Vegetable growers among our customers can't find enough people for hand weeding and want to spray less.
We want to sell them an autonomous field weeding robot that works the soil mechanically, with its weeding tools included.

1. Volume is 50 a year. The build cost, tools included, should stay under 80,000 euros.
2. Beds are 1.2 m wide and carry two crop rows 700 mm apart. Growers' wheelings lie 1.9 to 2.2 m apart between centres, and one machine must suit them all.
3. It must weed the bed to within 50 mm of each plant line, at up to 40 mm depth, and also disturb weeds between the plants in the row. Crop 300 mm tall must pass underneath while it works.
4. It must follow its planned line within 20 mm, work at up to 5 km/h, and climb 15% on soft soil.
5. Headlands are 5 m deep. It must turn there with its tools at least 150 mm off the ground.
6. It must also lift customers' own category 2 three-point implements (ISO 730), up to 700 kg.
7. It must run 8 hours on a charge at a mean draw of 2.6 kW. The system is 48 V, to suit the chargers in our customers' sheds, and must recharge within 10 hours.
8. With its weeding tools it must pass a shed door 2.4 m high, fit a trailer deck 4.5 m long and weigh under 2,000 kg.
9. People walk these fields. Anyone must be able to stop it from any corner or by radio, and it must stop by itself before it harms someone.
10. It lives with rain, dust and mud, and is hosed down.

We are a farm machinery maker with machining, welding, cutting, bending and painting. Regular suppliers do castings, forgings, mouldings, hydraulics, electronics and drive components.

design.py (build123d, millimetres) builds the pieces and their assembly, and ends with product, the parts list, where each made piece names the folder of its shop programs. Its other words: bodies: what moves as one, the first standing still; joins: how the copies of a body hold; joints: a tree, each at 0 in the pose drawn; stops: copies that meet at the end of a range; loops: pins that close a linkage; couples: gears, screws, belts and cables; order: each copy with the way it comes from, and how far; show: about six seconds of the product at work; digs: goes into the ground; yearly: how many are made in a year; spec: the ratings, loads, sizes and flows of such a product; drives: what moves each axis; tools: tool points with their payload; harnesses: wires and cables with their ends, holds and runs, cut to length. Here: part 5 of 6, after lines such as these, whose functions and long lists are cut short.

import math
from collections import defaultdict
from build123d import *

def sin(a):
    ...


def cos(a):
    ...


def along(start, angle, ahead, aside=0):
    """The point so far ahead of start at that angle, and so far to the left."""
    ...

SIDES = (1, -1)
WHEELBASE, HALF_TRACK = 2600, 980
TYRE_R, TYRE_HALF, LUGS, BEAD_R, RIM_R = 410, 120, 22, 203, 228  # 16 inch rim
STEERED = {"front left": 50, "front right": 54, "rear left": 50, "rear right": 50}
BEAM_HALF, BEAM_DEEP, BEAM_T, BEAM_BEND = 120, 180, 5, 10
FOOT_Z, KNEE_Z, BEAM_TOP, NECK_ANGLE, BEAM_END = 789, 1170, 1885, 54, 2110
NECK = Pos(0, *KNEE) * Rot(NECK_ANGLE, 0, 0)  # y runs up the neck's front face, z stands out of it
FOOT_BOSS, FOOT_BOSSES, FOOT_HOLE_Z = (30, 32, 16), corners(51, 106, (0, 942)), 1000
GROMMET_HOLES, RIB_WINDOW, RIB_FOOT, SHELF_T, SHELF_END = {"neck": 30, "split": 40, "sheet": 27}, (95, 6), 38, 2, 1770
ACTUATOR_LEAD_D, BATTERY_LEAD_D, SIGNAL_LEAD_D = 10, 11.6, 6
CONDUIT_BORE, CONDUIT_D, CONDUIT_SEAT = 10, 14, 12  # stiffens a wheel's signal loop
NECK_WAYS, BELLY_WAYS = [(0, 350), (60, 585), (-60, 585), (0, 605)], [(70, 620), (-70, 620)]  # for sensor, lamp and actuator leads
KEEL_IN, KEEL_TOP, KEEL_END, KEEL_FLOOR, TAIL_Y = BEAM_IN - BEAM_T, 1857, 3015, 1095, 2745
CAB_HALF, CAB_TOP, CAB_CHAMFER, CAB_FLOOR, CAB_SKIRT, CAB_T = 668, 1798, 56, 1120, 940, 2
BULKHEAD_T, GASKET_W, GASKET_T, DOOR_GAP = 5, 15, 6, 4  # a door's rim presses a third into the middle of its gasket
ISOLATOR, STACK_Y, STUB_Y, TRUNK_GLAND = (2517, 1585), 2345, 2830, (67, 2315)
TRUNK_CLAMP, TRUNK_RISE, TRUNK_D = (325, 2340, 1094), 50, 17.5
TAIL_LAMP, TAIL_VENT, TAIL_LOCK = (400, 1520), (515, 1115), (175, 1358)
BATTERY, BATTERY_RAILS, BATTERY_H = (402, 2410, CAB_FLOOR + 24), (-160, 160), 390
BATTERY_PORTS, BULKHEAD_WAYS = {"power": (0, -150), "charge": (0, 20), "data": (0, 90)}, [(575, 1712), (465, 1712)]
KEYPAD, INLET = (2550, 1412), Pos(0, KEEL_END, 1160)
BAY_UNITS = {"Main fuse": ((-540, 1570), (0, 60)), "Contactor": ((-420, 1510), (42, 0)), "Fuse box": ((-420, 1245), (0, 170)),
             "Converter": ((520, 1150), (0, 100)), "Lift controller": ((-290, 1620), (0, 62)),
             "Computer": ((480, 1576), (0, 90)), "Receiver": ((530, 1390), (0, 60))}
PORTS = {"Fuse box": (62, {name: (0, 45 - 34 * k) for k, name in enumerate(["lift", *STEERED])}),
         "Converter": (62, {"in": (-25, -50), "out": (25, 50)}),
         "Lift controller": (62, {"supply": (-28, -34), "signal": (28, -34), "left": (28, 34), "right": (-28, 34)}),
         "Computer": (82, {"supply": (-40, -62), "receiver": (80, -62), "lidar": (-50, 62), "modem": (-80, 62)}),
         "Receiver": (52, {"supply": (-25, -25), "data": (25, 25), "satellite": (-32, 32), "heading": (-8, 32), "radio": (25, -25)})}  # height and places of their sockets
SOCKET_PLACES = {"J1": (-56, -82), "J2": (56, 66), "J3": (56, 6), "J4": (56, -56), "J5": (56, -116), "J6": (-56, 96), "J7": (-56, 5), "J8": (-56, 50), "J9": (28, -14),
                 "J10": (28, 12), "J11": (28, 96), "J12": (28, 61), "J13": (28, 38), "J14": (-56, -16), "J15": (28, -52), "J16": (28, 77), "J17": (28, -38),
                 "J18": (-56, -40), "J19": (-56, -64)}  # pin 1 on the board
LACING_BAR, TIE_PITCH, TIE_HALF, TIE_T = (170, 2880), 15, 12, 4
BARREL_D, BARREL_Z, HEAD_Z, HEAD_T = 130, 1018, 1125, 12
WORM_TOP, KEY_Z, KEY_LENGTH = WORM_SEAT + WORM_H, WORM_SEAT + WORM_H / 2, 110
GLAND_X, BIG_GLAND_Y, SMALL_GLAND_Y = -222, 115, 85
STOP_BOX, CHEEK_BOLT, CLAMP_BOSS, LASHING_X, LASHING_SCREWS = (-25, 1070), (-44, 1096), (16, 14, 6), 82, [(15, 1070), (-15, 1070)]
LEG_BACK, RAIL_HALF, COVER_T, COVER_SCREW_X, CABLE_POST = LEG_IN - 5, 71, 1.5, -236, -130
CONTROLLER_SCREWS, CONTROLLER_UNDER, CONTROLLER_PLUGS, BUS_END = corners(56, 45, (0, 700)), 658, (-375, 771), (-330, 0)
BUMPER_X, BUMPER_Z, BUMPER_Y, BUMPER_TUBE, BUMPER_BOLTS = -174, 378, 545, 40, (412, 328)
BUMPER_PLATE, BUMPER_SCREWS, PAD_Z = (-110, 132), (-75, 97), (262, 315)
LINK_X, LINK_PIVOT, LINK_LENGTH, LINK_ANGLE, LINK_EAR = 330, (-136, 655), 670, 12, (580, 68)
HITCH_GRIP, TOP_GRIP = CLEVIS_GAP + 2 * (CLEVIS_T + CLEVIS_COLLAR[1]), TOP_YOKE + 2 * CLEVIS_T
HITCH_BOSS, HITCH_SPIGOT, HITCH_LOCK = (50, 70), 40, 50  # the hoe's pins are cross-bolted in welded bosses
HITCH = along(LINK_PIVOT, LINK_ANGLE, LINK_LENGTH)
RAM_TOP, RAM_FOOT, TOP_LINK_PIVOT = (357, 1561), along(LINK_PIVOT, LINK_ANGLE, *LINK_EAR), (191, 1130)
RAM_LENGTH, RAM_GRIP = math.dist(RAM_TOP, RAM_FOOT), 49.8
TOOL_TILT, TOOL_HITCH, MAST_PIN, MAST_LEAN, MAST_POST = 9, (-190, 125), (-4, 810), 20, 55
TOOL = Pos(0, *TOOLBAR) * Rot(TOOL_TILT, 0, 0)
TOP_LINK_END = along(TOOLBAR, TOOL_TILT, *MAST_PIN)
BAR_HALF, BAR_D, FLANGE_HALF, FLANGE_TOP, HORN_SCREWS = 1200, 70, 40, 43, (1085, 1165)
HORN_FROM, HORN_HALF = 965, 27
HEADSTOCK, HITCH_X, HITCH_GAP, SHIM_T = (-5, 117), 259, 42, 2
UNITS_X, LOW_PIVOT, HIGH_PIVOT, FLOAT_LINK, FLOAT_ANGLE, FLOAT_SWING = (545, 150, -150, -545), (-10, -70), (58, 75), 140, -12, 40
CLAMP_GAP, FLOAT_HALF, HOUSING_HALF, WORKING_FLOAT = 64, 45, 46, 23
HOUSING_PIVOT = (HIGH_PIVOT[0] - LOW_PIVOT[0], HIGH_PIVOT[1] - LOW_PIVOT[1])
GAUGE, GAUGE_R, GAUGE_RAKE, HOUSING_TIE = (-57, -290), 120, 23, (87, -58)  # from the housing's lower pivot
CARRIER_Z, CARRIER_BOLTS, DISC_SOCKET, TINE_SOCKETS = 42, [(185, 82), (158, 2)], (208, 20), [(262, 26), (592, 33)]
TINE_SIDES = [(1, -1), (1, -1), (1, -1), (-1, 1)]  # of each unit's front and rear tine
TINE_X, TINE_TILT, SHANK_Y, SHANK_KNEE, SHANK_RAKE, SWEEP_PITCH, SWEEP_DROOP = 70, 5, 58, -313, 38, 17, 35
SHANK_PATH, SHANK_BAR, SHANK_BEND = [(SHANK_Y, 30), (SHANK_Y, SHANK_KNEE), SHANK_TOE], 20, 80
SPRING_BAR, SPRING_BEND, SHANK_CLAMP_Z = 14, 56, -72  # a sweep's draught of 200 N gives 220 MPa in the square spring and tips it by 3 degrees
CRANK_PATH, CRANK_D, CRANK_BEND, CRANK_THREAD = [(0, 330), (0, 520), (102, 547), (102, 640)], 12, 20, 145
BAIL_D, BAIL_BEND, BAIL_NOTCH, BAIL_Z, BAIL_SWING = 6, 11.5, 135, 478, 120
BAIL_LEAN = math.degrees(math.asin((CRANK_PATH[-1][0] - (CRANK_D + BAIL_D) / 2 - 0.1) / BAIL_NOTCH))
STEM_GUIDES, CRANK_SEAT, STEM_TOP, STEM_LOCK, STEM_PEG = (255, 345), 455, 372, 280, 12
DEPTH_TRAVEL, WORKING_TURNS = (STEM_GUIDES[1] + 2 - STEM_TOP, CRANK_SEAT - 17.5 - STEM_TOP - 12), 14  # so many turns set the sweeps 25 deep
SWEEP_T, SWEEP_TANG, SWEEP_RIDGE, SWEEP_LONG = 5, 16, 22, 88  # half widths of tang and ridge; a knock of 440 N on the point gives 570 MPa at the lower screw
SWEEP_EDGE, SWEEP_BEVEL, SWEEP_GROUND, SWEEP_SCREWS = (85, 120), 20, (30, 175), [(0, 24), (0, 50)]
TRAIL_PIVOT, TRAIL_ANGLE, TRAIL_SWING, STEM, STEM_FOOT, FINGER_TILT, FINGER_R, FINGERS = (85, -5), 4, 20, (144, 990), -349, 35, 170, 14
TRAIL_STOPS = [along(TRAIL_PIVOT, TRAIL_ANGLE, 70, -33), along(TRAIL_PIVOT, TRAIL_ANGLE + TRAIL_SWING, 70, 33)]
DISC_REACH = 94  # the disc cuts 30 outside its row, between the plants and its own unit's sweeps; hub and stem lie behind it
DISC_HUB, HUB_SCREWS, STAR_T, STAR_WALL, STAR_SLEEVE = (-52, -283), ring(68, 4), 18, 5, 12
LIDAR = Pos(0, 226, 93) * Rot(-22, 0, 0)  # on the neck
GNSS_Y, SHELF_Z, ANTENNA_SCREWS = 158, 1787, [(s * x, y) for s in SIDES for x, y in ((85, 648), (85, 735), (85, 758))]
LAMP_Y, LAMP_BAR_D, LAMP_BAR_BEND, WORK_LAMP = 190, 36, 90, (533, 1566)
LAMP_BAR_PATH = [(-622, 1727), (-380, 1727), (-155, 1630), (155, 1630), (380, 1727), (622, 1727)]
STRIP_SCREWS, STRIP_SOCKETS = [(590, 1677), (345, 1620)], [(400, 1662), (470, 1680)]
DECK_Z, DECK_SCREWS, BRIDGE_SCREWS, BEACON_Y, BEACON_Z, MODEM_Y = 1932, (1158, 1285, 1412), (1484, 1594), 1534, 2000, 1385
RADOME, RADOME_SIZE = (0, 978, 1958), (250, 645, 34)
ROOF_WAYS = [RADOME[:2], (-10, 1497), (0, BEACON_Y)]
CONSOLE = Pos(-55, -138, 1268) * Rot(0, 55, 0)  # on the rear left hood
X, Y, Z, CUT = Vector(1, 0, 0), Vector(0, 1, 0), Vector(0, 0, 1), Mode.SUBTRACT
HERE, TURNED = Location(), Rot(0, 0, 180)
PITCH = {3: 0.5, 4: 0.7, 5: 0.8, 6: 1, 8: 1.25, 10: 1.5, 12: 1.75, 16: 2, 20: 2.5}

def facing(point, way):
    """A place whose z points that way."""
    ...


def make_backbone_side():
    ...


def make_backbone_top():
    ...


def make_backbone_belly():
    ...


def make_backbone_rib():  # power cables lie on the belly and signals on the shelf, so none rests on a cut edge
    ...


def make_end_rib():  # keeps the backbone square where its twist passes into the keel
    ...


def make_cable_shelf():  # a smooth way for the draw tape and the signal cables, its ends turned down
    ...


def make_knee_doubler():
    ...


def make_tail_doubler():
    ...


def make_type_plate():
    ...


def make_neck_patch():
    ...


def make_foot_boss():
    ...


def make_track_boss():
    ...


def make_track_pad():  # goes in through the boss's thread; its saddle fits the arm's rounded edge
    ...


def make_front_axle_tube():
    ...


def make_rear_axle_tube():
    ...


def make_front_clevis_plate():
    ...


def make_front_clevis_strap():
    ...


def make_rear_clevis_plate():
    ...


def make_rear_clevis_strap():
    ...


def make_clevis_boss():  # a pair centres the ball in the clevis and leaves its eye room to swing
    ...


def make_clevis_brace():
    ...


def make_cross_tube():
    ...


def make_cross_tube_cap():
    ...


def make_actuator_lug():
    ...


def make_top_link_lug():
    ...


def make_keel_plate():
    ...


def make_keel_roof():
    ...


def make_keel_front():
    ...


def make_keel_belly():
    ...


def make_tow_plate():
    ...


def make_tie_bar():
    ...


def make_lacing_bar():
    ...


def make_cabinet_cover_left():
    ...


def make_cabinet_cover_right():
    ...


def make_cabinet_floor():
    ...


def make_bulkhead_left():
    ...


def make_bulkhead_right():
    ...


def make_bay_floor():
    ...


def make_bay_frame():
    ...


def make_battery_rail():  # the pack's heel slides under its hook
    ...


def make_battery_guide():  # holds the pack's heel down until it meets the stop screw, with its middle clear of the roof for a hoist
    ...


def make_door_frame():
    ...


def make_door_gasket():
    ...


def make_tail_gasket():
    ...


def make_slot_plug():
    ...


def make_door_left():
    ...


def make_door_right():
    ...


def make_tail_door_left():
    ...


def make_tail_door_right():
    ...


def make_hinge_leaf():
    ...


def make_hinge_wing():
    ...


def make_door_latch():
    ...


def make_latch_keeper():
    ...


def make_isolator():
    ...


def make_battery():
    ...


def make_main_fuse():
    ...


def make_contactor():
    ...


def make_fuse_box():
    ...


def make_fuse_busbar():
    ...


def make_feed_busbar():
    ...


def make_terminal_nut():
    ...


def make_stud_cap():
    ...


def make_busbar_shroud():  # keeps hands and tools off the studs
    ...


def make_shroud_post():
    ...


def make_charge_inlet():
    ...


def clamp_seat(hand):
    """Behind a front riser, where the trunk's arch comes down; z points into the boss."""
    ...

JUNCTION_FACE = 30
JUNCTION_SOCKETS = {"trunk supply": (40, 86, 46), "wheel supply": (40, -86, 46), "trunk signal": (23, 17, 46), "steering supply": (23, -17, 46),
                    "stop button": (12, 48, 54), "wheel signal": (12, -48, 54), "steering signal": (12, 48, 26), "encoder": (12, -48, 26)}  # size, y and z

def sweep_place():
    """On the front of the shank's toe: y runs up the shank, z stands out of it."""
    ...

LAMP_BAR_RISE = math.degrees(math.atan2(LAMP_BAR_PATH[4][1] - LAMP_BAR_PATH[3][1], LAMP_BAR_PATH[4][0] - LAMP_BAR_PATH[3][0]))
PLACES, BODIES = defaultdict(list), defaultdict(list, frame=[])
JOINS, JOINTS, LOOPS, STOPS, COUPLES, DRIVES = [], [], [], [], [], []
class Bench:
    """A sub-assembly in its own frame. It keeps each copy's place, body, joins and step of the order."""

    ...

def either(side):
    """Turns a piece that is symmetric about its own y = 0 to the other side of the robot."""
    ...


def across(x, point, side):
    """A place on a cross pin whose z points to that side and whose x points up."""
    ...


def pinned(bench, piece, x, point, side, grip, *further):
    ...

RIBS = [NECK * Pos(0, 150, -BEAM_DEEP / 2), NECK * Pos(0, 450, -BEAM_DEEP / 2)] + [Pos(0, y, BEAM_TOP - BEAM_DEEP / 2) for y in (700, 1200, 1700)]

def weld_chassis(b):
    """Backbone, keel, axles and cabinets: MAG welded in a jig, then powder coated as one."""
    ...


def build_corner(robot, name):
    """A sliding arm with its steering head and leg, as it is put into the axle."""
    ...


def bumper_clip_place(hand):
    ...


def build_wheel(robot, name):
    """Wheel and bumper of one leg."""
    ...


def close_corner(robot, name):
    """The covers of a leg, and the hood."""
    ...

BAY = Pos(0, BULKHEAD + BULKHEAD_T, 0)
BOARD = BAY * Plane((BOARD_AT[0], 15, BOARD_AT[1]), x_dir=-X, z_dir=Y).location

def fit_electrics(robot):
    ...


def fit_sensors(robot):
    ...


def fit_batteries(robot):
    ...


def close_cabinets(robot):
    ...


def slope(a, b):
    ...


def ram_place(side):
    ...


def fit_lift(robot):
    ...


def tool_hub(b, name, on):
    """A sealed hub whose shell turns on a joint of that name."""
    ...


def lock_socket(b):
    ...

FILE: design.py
def build_tine(unit, name, socket, side):
    b = unit.aside(name, place=Pos(0, *socket) * Rot(TINE_TILT, 0, 0))
    bar = b.put("Tine bar", Rot(0, 90 - 90 * side, 0))
    tine = b.on(Pos(side * TINE_X, 0, 0))
    for s in SIDES:
        tine.put("Spring seat", Pos(0, 0, s * 17.5), Z * s, weld=bar)
    tine.put("Weld nut M10", facing((0, 15, 0), Y), Y, weld=bar)
    tine.put("Tine spring", way=None, how={"path": tine.path(Z * 45, X * 100 * side)})
    tine.screws("Bolt M10x20", [(0, SPRING_BAR / 2 + 20, 0)], Y)
    tine.put("Shank clamp", Pos(0, 0, SHANK_CLAMP_Z), None, how={"path": tine.path(Z * 48, Y * 100)})
    tine.put("Shank", way=-Z, far=160)
    tine.set_screw(10, 30, (0, SHANK_Y + SHANK_BAR / 2, SHANK_CLAMP_Z), Y, 14)
    toe = tine.on(sweep_place())
    toe.put("Sweep")
    toe.screws("Button screw M8x20", [(x, y, SWEEP_T) for x, y in SWEEP_SCREWS], Z)
    unit.fit(b, X * side, 150)
    lock_socket(unit.on(Pos(0, *socket) * Rot(TINE_TILT, 0, 0)))


def build_hoe_unit(hoe, k, x):
    name = f"hoe {k}"
    low, high, gauge = f"{name} lower link", f"{name} upper link", f"{name} gauge wheel"
    slider, handle, bail = f"{name} stem", f"{name} crank", f"{name} bail"
    b = hoe.aside(f"{name} clamp", place=Pos(x, 0, 0))
    first = b.put("Unit cheek", Pos(-CLAMP_GAP / 2 - 4, 0, 0))
    bridge = b.put("Unit bridge", Pos(0, FLANGE_HALF + 10, 0) * Rot(90, 0, 0), X, weld=first)
    b.put("Unit cheek", Pos(CLAMP_GAP / 2 + 4, 0, 0), X, weld=bridge)
    b.set_screw(12, 35, (0, BAR_D / 2, 0), Y, FLANGE_HALF + 16 - BAR_D / 2)  # draws both hooks onto the flanges
    for piece, pivot, body, way in (("Lower float link", LOW_PIVOT, low, -Z), ("Upper float link", HIGH_PIVOT, high, Z)):
        b.on(body=body).put("Clamp bush", Pos(0, *pivot), X)
        link = b.on(body=body).put(piece, Pos(0, *pivot) * Rot(FLOAT_ANGLE, 0, 0), way)
        b.on(body=name).put("Housing bush", Pos(0, *along(pivot, FLOAT_ANGLE, FLOAT_LINK)), X)
        b.on(body=body).bolt_through(12, 110, (0, *pivot), FLOAT_HALF, -X)
        if body == low:
            travel = [0, FLOAT_SWING - FLOAT_ANGLE]
            b.joint(f"{name} float", "hoe", low, (0, *pivot), range=travel, holds_by="load")
            STOPS.extend({"joint": f"{name} float", "at": end, "between": [link, "Toolbar flange-2"]} for end in travel)
    b.joint(high, "hoe", high, (0, *HIGH_PIVOT))

    unit = b.aside(f"{name} carrier", name, Pos(0, *along(LOW_PIVOT, FLOAT_ANGLE, FLOAT_LINK)))
    unit.joint(f"{name} level", low, name)
    unit.loop(high, name, (0, *HOUSING_PIVOT))
    stem = unit.on(Pos(0, *GAUGE) * Rot(-GAUGE_RAKE, 0, 0))
    first = unit.put("Housing plate", Pos(-HOUSING_HALF - 3, 0, 0))
    ribs = [stem.put(piece, Pos(0, 0, z), X, weld=first) for piece, z in zip(("Stem guide", "Stem guide", "Crank seat"), (*STEM_GUIDES, CRANK_SEAT))]
    keeper = stem.on(body=bail).put("Crank bail", Pos(0, 0, BAIL_Z) * Rot(-BAIL_LEAN, 0, 0), X)  # stainless: it is shut in by the welding
    second = unit.put("Housing plate", Pos(HOUSING_HALF + 3, 0, 0), X, weld=ribs)
    for side, plate in zip(SIDES, (second, first)):
        stem.put("Weld nut M12", facing((side * HOUSING_HALF, 0, STEM_LOCK), X * -side), Y, weld=plate)
    unit.put("Housing spacer", Pos(0, *HOUSING_TIE), Y)
    unit.bolt_through(12, 120, (0, *HOUSING_TIE), HOUSING_HALF + 6, -X)
    fork = stem.aside(f"{name} fork", slider)
    tube = fork.put("Gauge stem")
    nut = fork.put("Stem nut", weld=tube)
    fork.put("Gauge fork", way=-Z, weld=tube)
    fork.unit([("Gauge rim", HERE, gauge), ("Gauge tyre", HERE, gauge)], X)
    fork.put("Gauge axle", facing((42, 0, 0), X), X, 130)
    fork.screws("Lock nut M20", [(-52, 0, 0)], -X)
    fork.joint(gauge, slider, gauge)
    crank = stem.aside(handle, handle)
    screw = crank.put("Depth crank")
    crank.put("Lock nut M12", Pos(0, 0, CRANK_SEAT + 3.1), -Z, 150)
    stem.fit(crank, far=150, aside={keeper: stem.path(Y * -150)[0]})  # the bail is swung forward, not pushed
    collar = stem.on(body=handle).put("Lock nut M12", facing((0, 0, CRANK_SEAT - 3.1), -Z), -Z, 220)
    stem.fit(fork, -Z, 200)
    peg = stem.on(body=slider).screws("Cap screw M6x10", [(STEM_PEG, 18, STEM_TOP + 6)], Y)[0]
    for side in SIDES:  # they take up the stem's play, and are slackened before the crank is turned
        stem.screws("Bolt M12x35", [(side * 55, 0, STEM_LOCK)], X * side)
    lead = PITCH[CRANK_D] / 360
    turns = [round(far / lead) for far in DEPTH_TRAVEL]
    stem.joint(bail, name, bail, (0, 0, BAIL_Z), slack=True)
    stem.joint(handle, name, handle, (0, 0, CRANK_SEAT), -Z, range=turns, after={bail: BAIL_SWING})
    stem.joint(f"{name} depth", name, slider, (0, 0, STEM_LOCK), Z, "slide", range=list(DEPTH_TRAVEL))
    COUPLES.append({"follows": f"{name} depth", "drive": handle, "ratio": lead, "between": [nut, screw]})
    STOPS.extend({"joint": handle, "at": end, "between": pair} for end, pair in zip(turns, ([peg, ribs[1]], [nut, collar])))

    beam = unit.aside(f"{name} beam")
    web = beam.put("Carrier left")
    sockets = [beam.put("Tool socket", Pos(0, *spot) * Rot(TINE_TILT, 0, 0), X, weld=web) for spot in [DISC_SOCKET] + TINE_SOCKETS]
    spacers = [beam.put("Carrier spacer", Pos(0, *spot), X, weld=web) for spot in CARRIER_BOLTS]
    for spot, tube in zip([DISC_SOCKET] + TINE_SOCKETS, sockets):
        beam.put("Weld nut M10", Pos(0, *spot) * Rot(TINE_TILT, 0, 0) * Pos(0, 0, 20), -X, weld=tube)
    beam.put("Carrier right", way=-X, weld=sockets + spacers)
    unit.fit(beam, Y, 150)
    for spot in CARRIER_BOLTS:
        unit.bolt_through(12, 120, (0, *spot), HOUSING_HALF + 6, X * TINE_SIDES[k - 1][0])
    for which, socket, side in zip(("front", "rear"), TINE_SOCKETS, TINE_SIDES[k - 1]):
        build_tine(unit, f"{name} {which} tine", socket, side)
    if abs(x) > HITCH_X:  # the outer units carry a disc on their inner side
        inward, seat = -math.copysign(1, x), Pos(0, *DISC_SOCKET) * Rot(TINE_TILT, 0, 0)
        disc = unit.aside(f"{name} disc holder", place=seat)
        bar = disc.put("Disc bar", either(inward))
        disc.put("Disc stem", Pos(inward * (DISC_REACH + 6), 0, 0), X * inward, weld=bar)
        hub = tool_hub(disc.on(facing((inward * (DISC_REACH + 12), *DISC_HUB), X * -inward)), f"{name} disc", name)
        disc.screws("Lock nut M16", [(inward * DISC_REACH, *DISC_HUB)], X * -inward)
        hub.put("Coulter disc", way=-Z)
        hub.screws("Button screw M8x12", [(u, v, -3) for u, v in HUB_SCREWS], -Z)
        unit.fit(disc, X * inward, 150)
        lock_socket(unit.on(seat))
    b.fit(unit, Y, 150)
    for spot in ((0, 0), HOUSING_PIVOT):
        b.on(Pos(0, *along(LOW_PIVOT, FLOAT_ANGLE, FLOAT_LINK)), name).bolt_through(12, 120, (0, *spot), HOUSING_HALF + 6, -X)
    hoe.fit(b, X * x, BAR_HALF - abs(x) + 320)


def build_hitch_clamp(hoe, side, hand):
    """Holds the hitch pin, one end of the headstock, and the trailing arm of a finger weeder."""
    b = hoe.aside(f"{hand} hitch clamp", place=Pos(side * HITCH_X, 0, 0))
    cheek = b.put("Hitch cheek", Pos(side * (HITCH_GAP / 2 + 10), 0, 0))
    b.put("Hitch boss", across(side * (HITCH_GAP / 2 + 20), TOOL_HITCH, -side), X * -side, weld=cheek)
    spacers = [("Arm stop", Pos(0, *spot)) for spot in TRAIL_STOPS] + [("Headstock lug", Pos(0, HEADSTOCK[0] + y, HEADSTOCK[1])) for y in (-31, 31 + SHIM_T)] + [("Hitch bridge", Pos(0, 25, -FLANGE_TOP - 9))]
    between = [b.put(piece, place, X * -side, weld=cheek) for piece, place in spacers]
    b.put("Arm cheek", Pos(-side * (HITCH_GAP / 2 + 4), 0, 0), X * -side, weld=between)
    build_finger_weeder(b, side, hand, between[:2])
    hoe.fit(b, X * side, BAR_HALF)
    hoe.set_screw(12, 30, (side * HITCH_X, 25, -FLANGE_TOP), -Z, 15)


def build_finger_weeder(clamp, side, hand, stops):
    body, pivot = f"{hand} trailing arm", (0, *TRAIL_PIVOT)
    b = clamp.aside(body, body, Pos(*pivot) * Rot(TRAIL_ANGLE, 0, 0))
    x, y = side * STEM[0], STEM[1]
    bar = b.put("Finger crossbar", Pos(0, y - 45, -50) * either(side))
    sleeves = b.put("Arm sleeve", Pos(0, y - 45, 0), weld=bar), b.put("Stem sleeve", Pos(x, y, -50), Y, weld=bar)
    b.put("Weld nut M10", Pos(0, y - 45, 30), weld=sleeves[0])
    b.put("Weld nut M10", facing((x, y + 25, -50), Y), Y, weld=sleeves[1])
    arm = b.put("Trailing arm", way=-Y, far=220)
    b.put("Arm eye", way=X, weld=arm)
    b.on(body="hoe").put("Arm bush", way=X)
    b.set_screw(10, 25, (0, y - 45, 25), Z, 13)
    stem = b.aside(f"{hand} finger stem", place=Pos(x, y, 0) * either(side))
    tube = stem.put("Finger stem")
    foot = stem.on(Pos(0, 0, STEM_FOOT) * Rot(0, -FINGER_TILT, 0))
    foot.put("Finger foot", way=-Z, weld=tube)
    hub = tool_hub(foot.on(Pos(0, 0, -20)), f"{hand} finger wheel", body)
    hub.put("Finger disc", way=-Z)
    hub.put("Finger star", Pos(0, 0, -3), -Z)
    hub.unit([("Star sleeve", Pos(u, v, -3)) for u, v in HUB_SCREWS], -Z, 30)
    hub.put("Finger disc", Pos(0, 0, -3 - STAR_T), -Z)
    hub.screws("Button screw M8x35", [(u, v, -6 - STAR_T) for u, v in HUB_SCREWS], -Z)
    b.fit(stem, -Z, 430)
    b.set_screw(10, 25, (x, y + 20, -50), Y, 13)
    clamp.fit(b, (0, cos(TRAIL_ANGLE), sin(TRAIL_ANGLE)), 200)
    clamp.bolt_through(12, 90, (side * 6, *TRAIL_PIVOT), HITCH_GAP / 2 + 14, X * side)
    clamp.joint(body, "hoe", body, pivot, range=[0, TRAIL_SWING], after={"lift": -13})
    STOPS.extend({"joint": body, "at": end, "between": [arm, stop]} for end, stop in zip((0, TRAIL_SWING), stops))


def fit_hoe(robot):
    hoe = robot.aside("hoe", "hoe", TOOL)
    tube = hoe.put("Toolbar tube")
    for side in SIDES:
        hoe.put("Toolbar flange", Pos(0, 0, side * (FLANGE_TOP + BAR_D / 2) / 2), Z * side, weld=tube)
    robot.joint("hitch", "left link", "hoe", (LINK_X, *HITCH))
    for k in (2, 3):
        build_hoe_unit(hoe, k, UNITS_X[k - 1])
    for side, hand in zip(SIDES, ("left", "right")):
        build_hitch_clamp(hoe, side, hand)
    for k in (1, 4):
        build_hoe_unit(hoe, k, UNITS_X[k - 1])
    for side in SIDES:
        horn = hoe.aside(f"horn {side:+}", place=Pos(0, 0, FLANGE_TOP) * either(side))
        base = horn.put("Horn base")
        for s in SIDES:
            horn.put("Stand horn", Pos(0, s * (HORN_HALF + 1.5), 0), weld=base)
        hoe.fit(horn, far=100)
        hoe.screws("Button screw M8x10", [(side * x, 0, FLANGE_TOP + 3) for x in HORN_SCREWS], Z)
    mast = hoe.aside("mast")
    y, z = HEADSTOCK
    bar = mast.put("Headstock", Pos(0, y, z))
    foot = mast.put("Mast foot", Pos(0, 0, z + 25), weld=bar)
    post = mast.put("Mast post", Pos(0, 8, z + 37) * Rot(-MAST_LEAN, 0, 0), weld=foot)
    first = mast.put("Mast plate", Pos(-MAST_POST / 2 - 4, 0, 0), -X, weld=post)
    web = mast.put("Mast web", way=X, weld=first)
    mast.put("Mast plate", Pos(MAST_POST / 2 + 4, 0, 0), X, weld=[post, web])
    hoe.fit(mast, far=100)
    for side in SIDES:
        hoe.put("Headstock shim", Pos(side * HITCH_X, y + 25 + SHIM_T / 2, z))
        hoe.bolt_through(16, 100, (side * HITCH_X, y + SHIM_T / 2, z), 37 + SHIM_T / 2, -Y)
    robot.fit(hoe, (0, 1, -1), 120)

    for side in SIDES:
        seat = robot.on(TOOL * across(side * (HITCH_X + HITCH_GAP / 2 + 20), TOOL_HITCH, -side), "hoe")
        seat.put("Hoe pin", way=-Z, far=145)
        seat.bolt_through(8, 65, (0, 0, HITCH_LOCK), HITCH_BOSS[0] / 2)
    top = robot.on(Pos(0, *TOP_LINK_PIVOT) * Rot(slope(TOP_LINK_PIVOT, TOP_LINK_END), 0, 0))
    *halves, _ = robot.unit([("Top link", top.at, "top link"), ("Top link spindle", top.at, "top link spindle"), ("Top link eye", top.at, "top link")], -Z, 130)
    pinned(robot, "Top pin", -TOP_GRIP / 2, TOP_LINK_PIVOT, 1, TOP_GRIP, Y * -300)
    pinned(robot.on(body="hoe"), "Top pin", MAST_POST / 2 + 8, TOP_LINK_END, -1, TOP_GRIP)
    robot.joint("top link", "frame", "top link", (0, *TOP_LINK_PIVOT))
    # Turning the sleeve runs the spindle out and levels the hoe; the turning is left out
    top.joint("top link length", "top link", "top link spindle", (0, 400, 0), Y, "slide", range=[-10, 90], holds_by=halves)
    robot.loop("top link spindle", "hoe", (0, *TOP_LINK_END))
    robot.loop("right link", "hoe", (-LINK_X, *HITCH))


# Side of the robot, and hand: a rear corner is the opposite front corner turned round.
CORNER_SIDES = {"front left": (1, 1), "front right": (-1, -1), "rear left": (1, -1), "rear right": (-1, 1)}


def corner_place(name):
    side = CORNER_SIDES[name][0]
    return Pos(side * HALF_TRACK, WHEELBASE * name.startswith("rear"), 0) * either(side)


def leg_place(name):
    return corner_place(name) * Rot(0, 0, STEERED[name])


ROBOT = Bench("robot")
weld_chassis(ROBOT)
fit_electrics(ROBOT)
fit_sensors(ROBOT)
for corner_name in CORNER_SIDES:
    build_corner(ROBOT, corner_name)
    build_wheel(ROBOT, corner_name)
fit_lift(ROBOT)
fit_batteries(ROBOT)
close_cabinets(ROBOT)
for corner_name in CORNER_SIDES:
    close_corner(ROBOT, corner_name)
fit_hoe(ROBOT)


# ---------------------------------------------------------------- wiring
# 48 V, 380 A with every drive at its rating: two packs in parallel, each on 50 mm2 through its isolator to the main fuse, the contactor and the fuse box.
#   Fuse box: a 16 mm2 pair in each trunk, 87 A, to a corner's junction box; the lift controller, 22 A; the converter, 9 A, fed ahead of the contactor.
#   Junction box: the wheel controller through the orange loop, 68 A (phases, brake and encoder leads go on from it), and the steering gearmotor, 19 A.
#   A wheel gives its peak torque up to half its speed, so its 150 A flow in the phases only.
#   Lift controller: one lead to each actuator, with its brake and position sensor.
#   Charging: the inlet at the tail feeds each pack's own port, 35 A for 6.5 h from a charger in the shed. The packs report on CAN.
# 24 V, 15 A of the converter's 21 with everything on. The safety board's fuses feed each corner (brake 1 A, logic and encoders 0.4; the terminals 1 more
#   at the rear left), the computer with lidar and modem on its Ethernet leads (3.2), the front lamps (2.6), the other lamps, receiver, keypad and packs (1.8),
#   and the contactor, relays and safe torque off (0.6).
# Stop chain, two channels through each corner's button and the radio stop. Channel A switches the plus of relay K1 and also passes the key switch;
#   channel B switches the minus of K2 and also passes the watchdog on the computer's heartbeat. Each relay holds itself, so any stop stays until
#   the reset button pulses K3, which it can only do if K1, K2 and the contactor have all dropped. K1 and K2 in series give COIL to the contactor.
# Guard chain, two channels likewise through each bumper and the lidar's field, to K4 and K5. It takes only the torque away and doesn't latch:
#   once the way is clear the robot warns and goes on. To back off an obstacle, the key at "recover" and the remote's hold-to-run button
#   bridge this chain alone, at 0.3 m/s. If K4 and K5 disagree, the board stops the heartbeat.
#   The warning before every start is the stack light's amber tier and its sounder, whose leads share the AMBER output, 85 mA together.
# Each chain has a quick fuse of 250 mA for its 30: a short between its channels draws 1.7 A or more even at the far end, and blows it within 0.1 s.
#   K1 and K4 give STO+, K2 and K5 give STO-: every wheel, steering and lift drive needs both; without either the spring brakes close and the worms hold.
#   The lidar's field reaches 1.5 m ahead of the bumpers, and the robot stops from 1.5 m/s in 0.35 m. In any other direction
#   it moves at 0.5 m/s at most and stops in 71, within the bumpers' 110.
# CAN, 250 kbit/s: one line of 17 m from the front left to the front right wheel controller, with 120 ohm at each end. All others
#   hang on it by stubs under 6 m, 25 m in all, where CiA 303-1 allows 11 m and 55 m.
#   On the safety board a TVS array clamps both lines at each of their sockets
CAN, STO, BOARD_COPY, BATTERIES_IN = ["CANH", "CANL"], ["STO+", "STO-"], "Safety board-1", "Battery-2"
WHEEL_AMPS, STEERING_AMPS, PACK_AMPS, CHARGE_AMPS = 68, 19, 190, 35
BRAKE_AMPS, LOGIC_AMPS, TERMINAL_AMPS, RAIL_AMPS = 1, 0.2, 0.5, 15  # at 24 V: a brake, a drive with its encoder, a terminal, and all together


def chain(before, after, which="STOP"):
    """The nets on the two contacts of one link of the stop chain or the guard chain."""
    return [f"{which}_{channel}{place}" for channel in "AB" for place in (before, after)]


SOCKETS = {"J1": ["+24V", "GND"],
           **{f"J{k + 2}": [f"+24V_{tag}", "GND", *CAN, *chain(k, k + 1), *STO, *chain(k, k + 1, "GUARD")] for k, tag in enumerate(("FL", "FR", "RL", "RR"))},
           "J6": ["+24V_PC", "GND", *CAN], "J7": ["+24V_AUX", "GND", *chain(4, 5), "RECOVER", *chain(0, 5, "GUARD")[1:]],
           "J8": ["+24V_AUX", "GND", *CAN, "STOP_A5", "STOP_A6", "PULSE", "START", "GUARD_A0", "RECOVER"],
           "J9": ["COIL", "GND", "START", "MIRROR"], "J10": [*STO, "GND", *CAN], "J11": ["+24V_LAMP", "WORK", "STRIP"], "J12": ["+24V_AUX", "BEACON"],
           "J13": ["+24V_AUX", "RED", "AMBER", "GREEN"], "J14": ["+24V_AUX", "STRIP"], "J15": ["+24V_AUX", "STRIP"], "J16": ["+24V_LAMP", "WORK", "STRIP"],
           "J17": chain(4, 5, "GUARD"), "J18": ["+24V_AUX", "GND", *CAN], "J19": ["+24V_AUX", "GND", *CAN]}  # of the safety board
CORE_COLOURS = ["brown", "blue", "white", "green", "yellow", "grey", "pink", "red", "black", "violet", "grey-pink", "red-blue", "white-green", "brown-green"]
ETHERNET = ["+24V_PC", "GND", "TX+", "TX-", "RX+", "RX-"]
PLUG_LENGTHS = {"SB50": 32, "SB175": 55, "ring": 11, "M40": 90, "M23": 64, "M17": 52, "M12": 40, "M8": 30, "SMA": 14, "BNC": 28, "Deutsch": 26, "Mega-Fit": 14, "Superseal": 20}
SB50_AMPS, SB175_AMPS, M40_AMPS = 120, 280, 120  # with contacts for 16 and 50 mm2, and with two contacts of 6 mm
OVER_KNEE = (848, -75)  # on the neck: where the signal cables round the shelf's bend
HARNESSES = []


def node(b, at, key, way, **words):
    return {**words, "at": b.point(*at), key: b.way(way)}


def end(b, on, by, at, out, **more):
    return node(b, at, "out", out, on=on, by=by, **more)


def tie(b, on, at, way):
    return node(b, at, "along", way, tie=on)


def grip(b, by, at, way):
    return node(b, at, "along", way, by=by)


def fork(b, at, way):
    return node(b, at, "along", way)


def socket(ref):
    return {"board": BOARD_COPY, "ref": ref, "fitted_in_place": True, "keyed": "coding tabs"}

def port(unit, name, by, **more):
    """A socket on the front of a unit in the bays."""
    (x, z), (deep, ports) = BAY_UNITS[unit][0], PORTS[unit]
    return end(ROBOT.on(BAY), f"{unit}-1", by, (x + ports[name][0], deep, z + ports[name][1]), Y, keyed="coded inserts", **more)


def leaves(stop):
    """Where the free cable starts at an end or hold, and its line there."""
    if "board" in stop:
        u, v = SOCKET_PLACES[stop["ref"]]
        return (BOARD * Pos(u, v + 1.9 * (len(SOCKETS[stop["ref"]]) - 1), 21)).position, Y
    way = Vector(stop.get("out") or stop["along"])
    return Vector(stop["at"]) + way * (PLUG_LENGTHS.get(stop["by"].split()[0], 0) if "out" in stop else 0), way


def free_length(first, points, last):
    """Of an easy curve through the points."""
    (a, a_way), (b, b_way) = leaves(first), leaves(last)
    line = [a, *map(Vector, points), b]
    ways = [a_way if "along" not in first else a_way * math.copysign(1, a_way.dot(line[1] - a)),
            -b_way if "along" not in last else b_way * math.copysign(1, b_way.dot(b - line[-2]))]
    return round(1.003 * Edge.make_spline(line, [way * 1.1 for way in ways], scale=False).length)


def harness(name, after, stops, runs, **conductors):
    """Stops are the ends and holds by name. A run is its cover, then names of stops and the points between them."""
    laid = []
    for cover, first, *others in runs:
        via, points = [first], []
        for item in others:
            if isinstance(item, str):
                via, points = via + [free_length(stops[via[-1]], points, stops[item]), *points, item], []
            else:
                points.append(list(item))
        laid.append({"via": via, "cover": cover} if cover else via)
    HARNESSES.append({"name": name, "after": after, "ends": {k: s for k, s in stops.items() if "along" not in s},
                      "holds": {k: s for k, s in stops.items() if "along" in s}, "runs": laid, **conductors})


def named(route, stops):
    """Lists the unnamed holds of a route among the stops."""
    names = []
    for item in route:
        if isinstance(item, dict):
            stops[f"h{len(stops)}"], item = item, f"h{len(stops)}"
        names.append(item)
    return names


def cores(kind, d, nets, amps, a="a", b="b", thick=""):
    """The first two cores carry the amps; thick is their size if it differs."""
    pins = [[net, str(k + 1), str(k + 1), f"{CORE_COLOURS[k]} {thick * (k < 2)}".strip(), amps if k < 2 or net == "WORK" else 0.2] for k, net in enumerate(nets)]
    return [{"kind": kind, "d": d, "from": a, "to": b, **({"cores": pins} if pins else {"amps": amps})}]


def pair(a, b, mm2, amps, plus="+48V"):
    return [[plus, f"{a}.1", f"{b}.1", f"{mm2} mm2 red silicone", amps], ["0V", f"{a}.2", f"{b}.2", f"{mm2} mm2 black silicone", amps]]


def lead(name, after, start, *route, cover=None, **conductors):
    """A harness without branches."""
    stops = {"a": start, "b": route[-1]}
    harness(name, after, stops, [[cover, "a", *named(route[:-1], stops), "b"]], **conductors)


def lying(d):
    """How far a cable's middle lies from the middle of a tie strip."""
    return (TIE_T + d + 0.4) / 2


def laced(side, z, d, behind=False):
    """Tied to the lacing bar of a bay."""
    return tie(ROBOT, f"Lacing bar-{1 + (side < 0)}", (side * LACING_BAR[0], LACING_BAR[1] + lying(d) * (1 if behind else -1), TIE_PITCH * round(z / TIE_PITCH)), X)


def in_backbone(lane, d, over, count):
    """Tied over or under the keel's bars, then drawn forward along the shelf or the belly."""
    ties = [tie(ROBOT.on(PLACES["Tie bar"][k - 1]), f"Tie bar-{k}", (lane, 0, lying(d) * (1 if over else -1)), Y) for k in (2, 1)]
    stations = [Pos(0, SHELF_END + 10, BEAM_TOP - BEAM_DEEP / 2), *RIBS[::-1]]
    return (ties + [ROBOT.on(place).point(lane, 0, d / 2 + 4 + (RIB_WINDOW[1] + SHELF_T if over else BEAM_T - BEAM_DEEP / 2)) for place in stations])[:count]


def corner_amps(name):
    return BRAKE_AMPS + 2 * LOGIC_AMPS + 2 * TERMINAL_AMPS * (name == "rear left")


def wire_corner(k, name):
    side, hand = CORNER_SIDES[name]
    head, leg = ROBOT.on(corner_place(name)), ROBOT.on(leg_place(name))
    at = lambda x, y, z: head.point(x, hand * y, z)
    on_leg = lambda x, y, z: leg.point(x, hand * y, z)
    box_socket = lambda by, which, **more: end(head, f"Junction box-{k}", by, (JUNCTION_FACE, hand * JUNCTION_SOCKETS[which][1], WORM_TOP + JUNCTION_SOCKETS[which][2]), -X,
                                               fitted_in_place=True, keyed="coded inserts", **more)
    big = lambda s: grip(head, f"Big gland-{2 * k + 1 + (s < 0)}", (GLAND_X, s * hand * BIG_GLAND_Y, HEAD_Z - 9), Z)
    small = lambda piece, s, under: grip(head, f"{piece}-{k}", (GLAND_X, s * hand * SMALL_GLAND_Y, HEAD_Z - under), Z)
    controller = lambda by, x, y, z, out, **more: end(leg, f"Wheel controller-{k}", by, (x, hand * y, z), out, keyed="coded inserts", **more)
    title, after = name.capitalize(), f"@{name} bumper"

    stops = {"fuses": port("Fuse box", name, "SB50", row=[1, 0, 0], amps=SB50_AMPS), "board": socket(f"J{k + 1}"), "power": box_socket("M40 2", "trunk supply", amps=M40_AMPS),
             "signal": box_socket("M23 16", "trunk signal"), "hood": fork(head, (GLAND_X, hand * BIG_GLAND_Y, 1175), Z)}
    if name.startswith("front"):
        stops["keel"] = fork(ROBOT, (side * 30, 2790, 1580), Z)
        way = in_backbone(side * 30, TRUNK_D, False, 8)
        way = [*way[:6], (side * 30, 520, 1728), (side * 30, 404, 1592), *way[6:], (side * 12, 15, 1060), (side * 56, 4, 972),
               grip(ROBOT, f"Foot grommet-{k}", (side * (BEAM_HALF - BEAM_T / 2), 0, FOOT_HOLE_Z), (side * cos(TRUNK_RISE), 0, sin(TRUNK_RISE))),
               *[(side * x, y, z) for x, y, z in FRONT_TRUNK], grip(head.on(clamp_seat(hand)), f"Trunk clamp-{k + 2}", (0, 0, TRUNK_CLAMP[2] - CAB_FLOOR), X), at(-248, 113, 975)]
    else:
        x, y = side * TRUNK_GLAND[0], TRUNK_GLAND[1]
        bar = ROBOT.on(PLACES["Tie bar"][2])
        stops["keel"] = fork(bar, (side * 60, 70, lying(TRUNK_D)), Y)
        way = [tie(bar, "Tie bar-3", (side * 60, 0, lying(TRUNK_D)), Y), (x, 2410, 1205), grip(ROBOT, f"Big gland-{1 + (side < 0)}", (x, y, KEEL_FLOOR - 12), Z),
               (side * 125, 2325, 985), grip(ROBOT, f"Trunk clamp-{1 + (side < 0)}", (side * TRUNK_CLAMP[0], *TRUNK_CLAMP[1:]), X), *[(side * x, y, z) for x, y, z in REAR_TRUNK]]
    harness(f"{title} trunk", after, stops,
            [named(run, stops) for run in ([None, "fuses", laced(-1, stops["fuses"]["at"][2], 15), "keel"], [None, "board", laced(1, leaves(stops["board"])[0].Z, 8), "keel"],
                                           ["spiral", "keel", *way, big(1), "hood"], [None, "hood", at(-180, 100, 1288), "power"], [None, "hood", at(-178, 48, 1284), "signal"])],
            wires=pair("fuses", "power", 16, WHEEL_AMPS + STEERING_AMPS),
            cables=cores("14x0.25 screened cable", 8.2, SOCKETS[f"J{k + 1}"], corner_amps(name), "board", "signal", "0.75 mm2"))

    def loop(beside, lane, high, d):
        """Round the steering axis, in at the leg's window and down inside the leg."""
        return [*[at(x + beside * dx, y + beside * dy, z + beside * dz) for x, y, z, dx, dy, dz in STEERING_LOOPS[hand]], on_leg(-2, -78, high),
                tie(leg, f"Cable post-{k}", (CABLE_POST, -hand * lying(d), high), X), on_leg(-182, lane, high - 45), on_leg(-192, lane, 812), on_leg(-230, lane, 778)]
    (plug_x, plug_z), rail, guard = CONTROLLER_PLUGS, SOCKETS[f"J{k + 1}"][0], chain(k - 1, k, "GUARD")
    lead(f"{title} wheel supply", after, box_socket("M40 2", "wheel supply", amps=M40_AMPS), at(-180, -100, 1288), big(-1), *loop(False, -20, 930, 15.8),
         controller("M40 2", plug_x, -20, plug_z, X, amps=M40_AMPS), cover="orange sleeve", wires=pair("a", "b", 16, WHEEL_AMPS))
    stops = {"a": box_socket("M12 12", "wheel signal"), "gland": small("Conduit gland", -1, CONDUIT_SEAT + 2), "b": controller("M12 12", plug_x, 22, plug_z, X)}
    harness(f"{title} wheel signal", after, stops, [[None, "a", at(-178, -66, 1290), "gland"], named([f"conduit {CONDUIT_BORE}", "gland", *loop(True, 22, 945, CONDUIT_D), "b"], stops)],
            cables=cores("10x0.14 screened robot cable", SIGNAL_LEAD_D, [rail, "GND", *CAN, *guard, *STO], BRAKE_AMPS + LOGIC_AMPS, thick="0.25 mm2"))
    lead(f"{title} stop button", after, box_socket("M12 4", "stop button"), at(-180, 70, 1296), small("Small gland", 1, 9), at(-185, 100, 1052),
         end(head, f"Stop box-{k}", "M12 4", (STOP_BOX[0] - 30, hand * 112, STOP_BOX[1] - 16), -X), cables=cores("4x0.5 cable", SIGNAL_LEAD_D, chain(k - 1, k), 0.1))
    motor = lambda y, **more: end(head, f"Steering motor-{k}", "lead", (-135, hand * y, KEY_Z + 39), Z, **more)
    lead(f"{title} steering supply", after, box_socket("M23 2", "steering supply"), at(-104, -4, 1302), motor(6, row=head.way(Y)), cover="sleeve", wires=pair("a", "b", 4, STEERING_AMPS))
    lead(f"{title} steering signal", after, box_socket("M12 8", "steering signal"), at(-96, 58, 1296), motor(64), cables=cores("6x0.25 screened cable", 6, [rail, "GND", *CAN, *STO], 0.1))
    lead(f"{title} steering encoder", after, box_socket("M12 4", "encoder"), at(-80, -58, 1296), at(-116, -28, 1290), at(-80, 4, 1286),
         end(head, f"Steering encoder-{k}", "lead", (-33, 0, WORM_TOP + 10), -X), cables=cores("4x0.25 cable", 4.4, [rail, "GND", *CAN], 0.1))
    lead(f"{title} phases", after, controller("M40 3", -246, 0, CONTROLLER_UNDER, -Z), end(leg, f"Wheel motor stator-{k}", "lead", (-246, 0, TYRE_R + 63), Z, row=leg.way(Y)),
         wires=[[f"{phase}{k}", f"a.{pin}", f"b.{pin}", f"16 mm2 {colour} silicone", 66] for pin, (phase, colour) in enumerate(zip("UVW", ("brown", "black", "grey")), 1)])
    lead(f"{title} brake", after, controller("M12 4", -300, -22, CONTROLLER_UNDER, -Z), on_leg(-306, -22, 555), end(leg, f"Wheel brake-{k}", "lead", (-298, 0, TYRE_R + 58), Z),
         cables=cores("2x0.75 cable", 5.6, [f"BRAKE{k}", "GND"], BRAKE_AMPS))
    lead(f"{title} wheel encoder", after, controller("M12 8", -362, 16, CONTROLLER_UNDER, -Z), on_leg(-345, 10, 550), end(leg, f"Wheel encoder-{k}", "lead", (-316, 0, TYRE_R + 40), Z),
         cables=cores("5x0.25 screened cable", 5.6, ["+5V", "GND", "A", "B", "INDEX"], 0.1))
    arm = f"Bumper arm {'left' if hand > 0 else 'right'}-{1 + (k > 2)}"
    lead(f"{title} bumper", after, controller("M8 4", -362, -30, CONTROLLER_UNDER, -Z), on_leg(-335, -75, 530), on_leg(-235, -125, 440),
         *[tie(leg, arm, (BUMPER_X, -hand * y, BUMPER_Z + BUMPER_TUBE / 2 + 3), Y) for y in (230, 450)], on_leg(-170, -500, 403), on_leg(-146, -524, 404),
         grip(leg.on(bumper_clip_place(hand)), f"Bumper clip-{k}", (0, 0, 6), X), on_leg(-88, -526, 404), on_leg(-62, -552, 408), on_leg(-76, -586, 376),
         end(leg, f"Bumper pad-{k}", "lead", (-92, -hand * 582, PAD_Z[1]), Z), cables=cores("4x0.34 cable", 5.2, guard, 0.1))


def wire_terminals():
    head = ROBOT.on(corner_place("rear left"))
    console = head.on(CONSOLE)
    for which, x, start, out, points, cover in (("Drive", 88, (175, -125, 25), X, [(125, -255, 1040), (95, -170, 1040)], "blue sleeve"),
                                                ("Hoe", 60, (15, -540, 87), X, [(62, -620, 1200), (5, -570, 1145), (-76, -525, 1205), tie(console, "Console arm-1", (10, -310, -6.2), Y),
                                                                                    (-76, -360, 1205), (0, -200, 1100), (40, -150, 1075)], None)):
        lead(f"{which} terminal", BATTERIES_IN, end(console, f"{which} terminal-1", "M12 4", start, out, after="@rear left hatch"), *[p if isinstance(p, dict) else head.point(*p) for p in points], head.point(x, -112, 1115),
             end(head, "Junction box-3", "M8 4", (x, -104, WORM_TOP), -Z, keyed="either fits"),
             cover=cover, cables=cores("4x0.5 cable", 6, ["+24V_RL", "GND", *CAN], TERMINAL_AMPS))


def wire_supply():
    after, bay = BATTERIES_IN, ROBOT.on(BAY)
    (fuse_x, fuse_z), (box_x, box_z) = BAY_UNITS["Main fuse"][0], BAY_UNITS["Fuse box"][0]
    for k, (side, hand) in enumerate(zip(SIDES, ("Left", "Right")), 1):
        stud = lambda dy: end(ROBOT, f"Isolator-{k}", "ring M10", (side * (CAB_HALF - 34), ISOLATOR[0] + dy, ISOLATOR[1]), (0, dy, 22), row=[-side, 0, 0])
        over = lambda z: [laced(s, z, BATTERY_LEAD_D, True) for s in SIDES] if side > 0 else []
        wall = lambda n: grip(bay, f"Bulkhead grommet-{2 * k - 1 + n}", (side * BULKHEAD_WAYS[n][0], -BULKHEAD_T / 2, BULKHEAD_WAYS[n][1]), Y)
        pack = lambda name, by, **more: end(ROBOT.on(Pos(side * BATTERY[0], *BATTERY[1:])), f"Battery-{k}", by, (*BATTERY_PORTS[name], BATTERY_H + 10), Z, keyed="either fits", **more)
        keel = lambda lane, d: tie(ROBOT.on(PLACES["Tie bar"][3]), "Tie bar-4", (side * lane, 0, lying(d)), Y)
        plus = end(bay, "Main fuse-1", "ring M10", (fuse_x, 50, fuse_z + 30), (side, 0, 1), row=[0, 1, 0])
        lead(f"{hand} plus", after, stud(17), (side * 605, 2600, 1675), wall(0), *([(480, 2860, 1725), *over(1700), (-450, 2780, 1672)] if side > 0 else [(-585, 2752, 1680)]), plus,
             wires=[["+48V", "a.1", "b.1", "50 mm2 red silicone", PACK_AMPS]])
        stops = {"pack": pack("power", "SB175", row=[-side, 0, 0], amps=SB175_AMPS), "plus": stud(-17),
                 "minus": end(bay, "Fuse box-1", "ring M10", (box_x - 55, 50, box_z + 125), Z if side > 0 else -X, row=[0, 1, 0])}
        down = [(350, 2850, 1712), *over(1675), (-440, 2840, 1540), (-475, 2760, 1440)] if side > 0 else [(-520, 2815, 1650), (-580, 2795, 1450)]
        harness(f"{hand} battery", after, stops, [[None, "pack", (side * 490, 2350, 1700), "plus"], named([None, "pack", (side * 420, 2400, 1712), wall(1), *down, "minus"], stops)],
                wires=[[f"PACK{k}", "pack.1", "plus.1", "50 mm2 red silicone", PACK_AMPS], ["0V", "pack.2", "minus.1", "50 mm2 black silicone", PACK_AMPS]])
        lead(f"{hand} charge", after, end(ROBOT.on(INLET), "Charge inlet-1", "lead", (side * 12, -40, 0), -Y, row=[0, 0, 1]), (side * 15, 2850, 1190), (side * 50, 2755, 1380), (side * 60, 2715, 1590),
             keel(60, 11.6), (side * 125, 2490, 1630), (side * 300, 2435, 1670), pack("charge", "SB50", row=[1, 0, 0]), cover="sleeve", wires=pair("a", "b", 6, CHARGE_AMPS, "CHARGE"))
        ref = f"J{17 + k}"
        lead(f"{hand} pack data", after, socket(ref), laced(1, 1290 - 15 * k, 6, True), (side * 80, 2810, 1420), (side * 90, 2720, 1595), keel(90, 5.3), (side * 115, 2555, 1620), (side * 300, 2505, 1675), pack("data", "M12 4"),
             cables=cores("4x0.25 screened cable", 5.3, SOCKETS[ref], 0.1))
    stops = {"plus": end(bay, "Main fuse-1", "spade 6.3", (fuse_x - 22, 25, fuse_z - 25), -X), "minus": end(bay, "Fuse box-1", "spade 6.3", (box_x - 75, 25, box_z + 45), -X),
             "pair": fork(ROBOT, (-590, 2780, 1210), Z), "converter": port("Converter", "in", "Mega-Fit 2")}
    harness("Converter supply", after, stops, [[None, "plus", (-625, 2745, 1450), "pair"], [None, "minus", "pair"],
                                               named(["sleeve", "pair", (-500, 2850, 1110), laced(-1, 1095, 8), laced(1, 1095, 8), "converter"], stops)],
            wires=[["+48V", "plus.1", "converter.1", "2.5 mm2 red", 9], ["0V", "minus.1", "converter.2", "2.5 mm2 black", 9]])
    lead("Board supply", after, port("Converter", "out", "Mega-Fit 2"), (465, 2845, 1208), socket("J1"), cover="sleeve",
         wires=[["+24V", "a.1", "b.1", "AWG12 red", RAIL_AMPS], ["GND", "a.2", "b.2", "AWG12 black", RAIL_AMPS]])
    lead("Lift supply", after, port("Fuse box", "lift", "SB50", row=[1, 0, 0]), (-370, 2900, 1440), port("Lift controller", "supply", "SB50", row=[1, 0, 0]), wires=pair("a", "b", 10, 22))
    lead("Lift signal", after, socket("J10"), laced(1, 1320, 6, True), laced(-1, 1560, 6, True), port("Lift controller", "signal", "M12 5"), cables=cores("5x0.34 screened cable", 6.1, SOCKETS["J10"], 0.2))
    x, z = BAY_UNITS["Contactor"][0]
    lead("Contactor coil", after, socket("J9"), laced(1, 1294, 6, True), laced(-1, 1480, 6, True), end(bay, "Contactor-1", "Deutsch 4", (x + 32, 25, z), X), cables=cores("4x0.75 cable", 6.4, SOCKETS["J9"], 0.3))
    for k, (side, hand) in enumerate(zip(SIDES, ("left", "right")), 1):
        ram, neck = ROBOT.on(ram_place(side)), ROBOT.on(NECK)
        lead(f"{hand.capitalize()} actuator", after, port("Lift controller", hand, "M23 6"), (28 * side - 270, 2862, 1659 - 7 * side), laced(-1, 1665 - 15 * side, ACTUATOR_LEAD_D),
             (side * 60, 2770, 1715), *in_backbone(side * 60, ACTUATOR_LEAD_D, False, 6),
             neck.point(side * 70, 800, -125), neck.point(side * 70, 668, -132), grip(neck, f"Belly grommet-{k}", (*BELLY_WAYS[k - 1], BEAM_T / 2 - BEAM_DEEP), Z),
             (side * 100, 465, 1505), (side * 160, 430, 1455), end(ram, f"Actuator motor-{k}", "M23 6", (-side * 42, 34, RAM_LENGTH - 116), X * -side),
             cables=cores("6x0.75 cable", ACTUATOR_LEAD_D, [f"M{k}+", f"M{k}-", f"RELEASE{k}", "+5V", f"STROKE{k}", "GND"], 12, thick="2.5 mm2"))


def wire_controls():
    after, neck = "@beacon", ROBOT.on(NECK)
    data, coax = "4x0.5 screened cable", cores("coax RG316", 3, [], 0.05)
    lead("Computer supply", after, socket("J6"), (405, 2860, 1440), port("Computer", "supply", "M12 4"), cables=cores(data, 6.2, SOCKETS["J6"], 3.2))
    lead("Receiver supply", after, socket("J7"), (440, 2850, 1340), port("Receiver", "supply", "M12 12"), cables=cores("10x0.25 cable", 6.6, SOCKETS["J7"], 0.3))
    lead("Receiver data", after, port("Receiver", "data", "M12 8"), (558, 2870, 1468), port("Computer", "receiver", "M12 8"), cables=cores("Cat6", 6, [], 0.1))
    lead("Keypad", after, socket("J8"), (440, 2900, 1380), (600, 2900, 1385), (652, 2760, KEYPAD[1]), end(ROBOT, "Keypad-1", "lead", (CAB_HALF - 8, KEYPAD[0] + 104, KEYPAD[1]), (-0.3, 1, 0)),
         cables=cores("10x0.25 screened cable", 7.3, SOCKETS["J8"], 0.1))

    def to_lidar(side):
        way = in_backbone(side * 45, 6, True, 6)
        return [*way, *[neck.point(side * x, y, z) for x, y, z in ((42, *OVER_KNEE), (30, 630, -38), (20, 450, -56), (10, 382, -46), (5, 350, -2), (5, 335, 38))],
                end(neck.on(LIDAR), "Lidar base-1", "lead", (side * 8, 66, 14), Y)]
    lead("Lidar", after, port("Computer", "lidar", "M12 8"), laced(1, 1650, 6), (-45, 2770, 1745), *to_lidar(-1), cables=cores("6x0.25 Cat6", 6, ETHERNET, 0.5))
    lead("Lidar field", after, socket("J17"), laced(1, 1305, 6, True), (45, 2815, 1620), *to_lidar(1), cables=cores("4x0.5 cable", 5.8, SOCKETS["J17"], 0.1))
    lead("Modem", after, port("Computer", "modem", "M12 8"), laced(1, 1620, 6), (30, 2770, 1745), *in_backbone(30, 6, True, 4), (24, 1545, 1824), (*ROOF_WAYS[1], BEAM_TOP),
         end(ROBOT, "Modem-1", "M12 8", (-10, MODEM_Y + 46, DECK_Z + 26), Y), cables=cores("6x0.25 Cat6", 6, ETHERNET, 0.3))
    lead("Satellite antenna", after, port("Receiver", "satellite", "SMA"), (400, 2900, 1490), laced(1, 1530, 3, True), (-15, 2790, 1735), *in_backbone(-15, 3, True, 6),
         neck.point(-8, *OVER_KNEE), neck.point(0, 720, -44), neck.point(0, 630, -26), neck.point(0, 605, -2), (0, 222, 1710), end(ROBOT, "Antenna base-1", "BNC", (0, GNSS_Y + 56, SHELF_Z + 12), -Z), cables=coax)
    lead("Heading antenna", after, port("Receiver", "heading", "SMA"), (420, 2915, 1475), laced(1, 1510, 3, True), (-30, 2805, 1735), *in_backbone(-30, 3, True, 5), (-8, 1020, 1820), (0, RADOME[1], 1885),
         end(ROBOT, "Heading antenna-1", "lead", RADOME, -Z), cables=coax)
    lead("Radio antenna", after, port("Receiver", "radio", "SMA"), (470, 2940, 1420), laced(1, 1490, 3, True), (20, 2860, 1680), end(ROBOT, "Stub antenna-1", "lead", (0, STUB_Y, KEEL_TOP - 12), -Z), cables=coax)
    lead("Beacon", after, socket("J12"), laced(1, 1370, 6, True), (25, 2835, 1620), *in_backbone(15, 6, True, 4), (12, 1575, 1830), (4, BEACON_Y, 1885),
         end(ROBOT, "Beacon base-1", "lead", (0, BEACON_Y, BEACON_Z), -Z), cables=cores("2x0.75 cable", 5.6, SOCKETS["J12"], 0.5))
    lead("Stack light", after, socket("J13"), laced(1, 1348, 6, True), (0, 2825, 1620), *in_backbone(0, 6, True, 1), (0, 2410, 1778),
         end(ROBOT, "Stack base-1", "lead", (0, STACK_Y, KEEL_TOP - 12), -Z), cables=cores("4x0.5 cable", 5.8, SOCKETS["J13"], 0.2))
    for k, (side, hand, front, rear) in enumerate(zip(SIDES, ("left", "right"), ("J11", "J16"), ("J14", "J15")), 1):
        strip_socket = lambda n: end(ROBOT, f"Light strip {hand}-1", "M8 3", (side * STRIP_SOCKETS[n][0], LAMP_Y - 1.5, STRIP_SOCKETS[n][1]), Y, keyed="pins in, sockets out")
        x, z = along(LAMP_BAR_PATH[3], LAMP_BAR_RISE, 110)
        lead(f"Lamps {hand}", after, socket(front), laced(1, 1425 + 15 * side, 6, True), (side * 60, 2845, 1640), *in_backbone(side * 60, 6, True, 6), neck.point(side * 60, *OVER_KNEE), neck.point(side * 60, 720, -56),
             neck.point(side * 60, 615, -34), neck.point(side * 62, 585, -2), neck.point(side * 115, 570, 28),
             tie(ROBOT, "Lamp bar-1", (side * x, LAMP_Y + LAMP_BAR_D / 2 + 3.5, z), (side * cos(LAMP_BAR_RISE), 0, sin(LAMP_BAR_RISE))), (side * 350, 262, 1685), strip_socket(0),
             cables=cores("3x0.5 cable", 5.4, SOCKETS[front], 1.3))
        lead(f"Work lamp {hand}", after, strip_socket(1), (side * 455, 268, 1630), (side * 450, 245, 1520), (side * 490, 225, 1478),
             end(ROBOT, f"Work lamp-{k}", "lead", (side * WORK_LAMP[0], LAMP_Y + 25, WORK_LAMP[1] - 47), -Z), cables=cores("2x0.5 cable", 5, SOCKETS[front][:2], 1))
        way = [(340, 2850, 1230), (260, 2945, 1240), (250, 2950, 1440)] if side > 0 else [laced(1, 1250, 6, True), laced(-1, 1420, 6, True), (-260, 2930, 1320), (-340, 2950, 1240), (-420, 2950, 1340)]
        way.append((side * 385, 2935, 1575))  # the slack lets the door open
        lead(f"Tail lamp {hand}", after, socket(rear), *way, end(ROBOT, f"Tail lamp {hand}-1", "Superseal 2", (side * TAIL_LAMP[0], KEEL_END + 2, TAIL_LAMP[1] + 105), -Y),
             cables=cores("2x0.75 cable", 5.6, SOCKETS[rear], 0.2))


FRONT_TRUNK = [(200, -8, 1100), (320, -5, 1168), (440, 35, 1100), (535, 90, 980)]
REAR_TRUNK = [(465, 2385, 995), (598, 2450, 898), (726, 2482, 965)]
# By the corner's hand: points of the orange loop, and how far the signal loop lies from each
STEERING_LOOPS = {1: [(-255, -145, 975, -5, 25, 5), (-215, -235, 885, -5, 0, 25), (-80, -275, 860, 0, -10, 25), (55, -205, 865, 5, -5, 25), (110, -110, 910, 5, 0, 25)],
                  -1: [(-275, -150, 975, 10, 25, 5), (-315, -220, 860, 15, 15, 20), (-235, -230, 820, 5, 5, 30), (-135, -135, 900, 0, -5, 30)]}
wire_controls()
for number, corner_name in enumerate(CORNER_SIDES, 1):
    wire_corner(number, corner_name)
wire_supply()
wire_terminals()


def copies(name, part):
    return [place * part for place in PLACES[name]]


if __name__ == "__main__":
    assembly = Compound(children=[
        *copies("Backbone side", make_backbone_side()),  # Backbone side
        *copies("Backbone top", make_backbone_top()),  # Backbone top
        *copies("Backbone belly", make_backbone_belly()),  # Backbone belly
        *copies("Backbone rib", make_backbone_rib()),  # Backbone rib
        *copies("End rib", make_end_rib()),  # End rib
        *copies("Cable shelf", make_cable_shelf()),  # Cable shelf
        *copies("Knee doubler", make_knee_doubler()),  # Knee doubler
        *copies("Tail doubler", make_tail_doubler()),  # Tail doubler
        *copies("Type plate", make_type_plate()),  # Type plate
        *copies("Neck patch", make_neck_patch()),  # Neck patch
        *copies("Foot boss", make_foot_boss()),  # Foot boss
        *copies("Track boss", make_track_boss()),  # Track boss
        *copies("Track pad", make_track_pad()),  # Track pad
        *copies("Front axle tube", make_front_axle_tube()),  # Front axle tube
        *copies("Rear axle tube", make_rear_axle_tube()),  # Rear axle tube
        *copies("Front clevis plate", make_front_clevis_plate()),  # Front clevis plate
        *copies("Front clevis strap", make_front_clevis_strap()),  # Front clevis strap
        *copies("Rear clevis plate", make_rear_clevis_plate()),  # Rear clevis plate
        *copies("Rear clevis strap", make_rear_clevis_strap()),  # Rear clevis strap
        *copies("Clevis boss", make_clevis_boss()),  # Clevis boss
        *copies("Clevis brace", make_clevis_brace()),  # Clevis brace
        *copies("Cross tube", make_cross_tube()),  # Cross tube
        *copies("Cross tube cap", make_cross_tube_cap()),  # Cross tube cap
        *copies("Actuator lug", make_actuator_lug()),  # Actuator lug
        *copies("Top link lug", make_top_link_lug()),  # Top link lug
        *copies("Keel plate", make_keel_plate()),  # Keel plate
        *copies("Keel roof", make_keel_roof()),  # Keel roof
        *copies("Keel front", make_keel_front()),  # Keel front
        *copies("Keel belly", make_keel_belly()),  # Keel belly
        *copies("Tow plate", make_tow_plate()),  # Tow plate
        *copies("Tie bar", make_tie_bar()),  # Tie bar
        *copies("Lacing bar", make_lacing_bar()),  # Lacing bar
        *copies("Cabinet cover left", make_cabinet_cover_left()),  # Cabinet cover left
        *copies("Cabinet cover right", make_cabinet_cover_right()),  # Cabinet cover right
        *copies("Cabinet floor", make_cabinet_floor()),  # Cabinet floor
        *copies("Bulkhead left", make_bulkhead_left()),  # Bulkhead left
        *copies("Bulkhead right", make_bulkhead_right()),  # Bulkhead right
        *copies("Bay floor", make_bay_floor()),  # Bay floor
        *copies("Bay frame", make_bay_frame()),  # Bay frame
        *copies("Battery rail", make_battery_rail()),  # Battery rail
        *copies("Battery guide", make_battery_guide()),  # Battery guide
        *copies("Door frame", make_door_frame()),  # Door frame
        *copies("Door gasket", make_door_gasket()),  # Door gasket
        *copies("Tail gasket", make_tail_gasket()),  # Tail gasket
        *copies("Slot plug", make_slot_plug()),  # Slot plug
        *copies("Door left", make_door_left()),  # Door left
        *copies("Door right", make_door_right()),  # Door right
        *copies("Tail door left", make_tail_door_left()),  # Tail door left
        *copies("Tail door right", make_tail_door_right()),  # Tail door right
        *copies("Hinge leaf", make_hinge_leaf()),  # Hinge leaf
        *copies("Hinge wing", make_hinge_wing()),  # Hinge wing
        *copies("Door latch", make_door_latch()),  # Door latch
        *copies("Latch keeper", make_latch_keeper()),  # Latch keeper
        *copies("Isolator", make_isolator()),  # Isolator
        *copies("Battery", make_battery()),  # Battery
        *copies("Main fuse", make_main_fuse()),  # Main fuse
        *copies("Contactor", make_contactor()),  # Contactor
        *copies("Fuse box", make_fuse_box()),  # Fuse box
        *copies("Fuse busbar", make_fuse_busbar()),  # Fuse busbar
        *copies("Feed busbar", make_feed_busbar()),  # Feed busbar
        *copies("Terminal nut", make_terminal_nut()),  # Terminal nut
        *copies("Stud cap", make_stud_cap()),  # Stud cap
        *copies("Busbar shroud", make_busbar_shroud()),  # Busbar shroud
        *copies("Shroud post", make_shroud_post()),  # Shroud post
        *copies("Charge inlet", make_charge_inlet()),  # Charge inlet
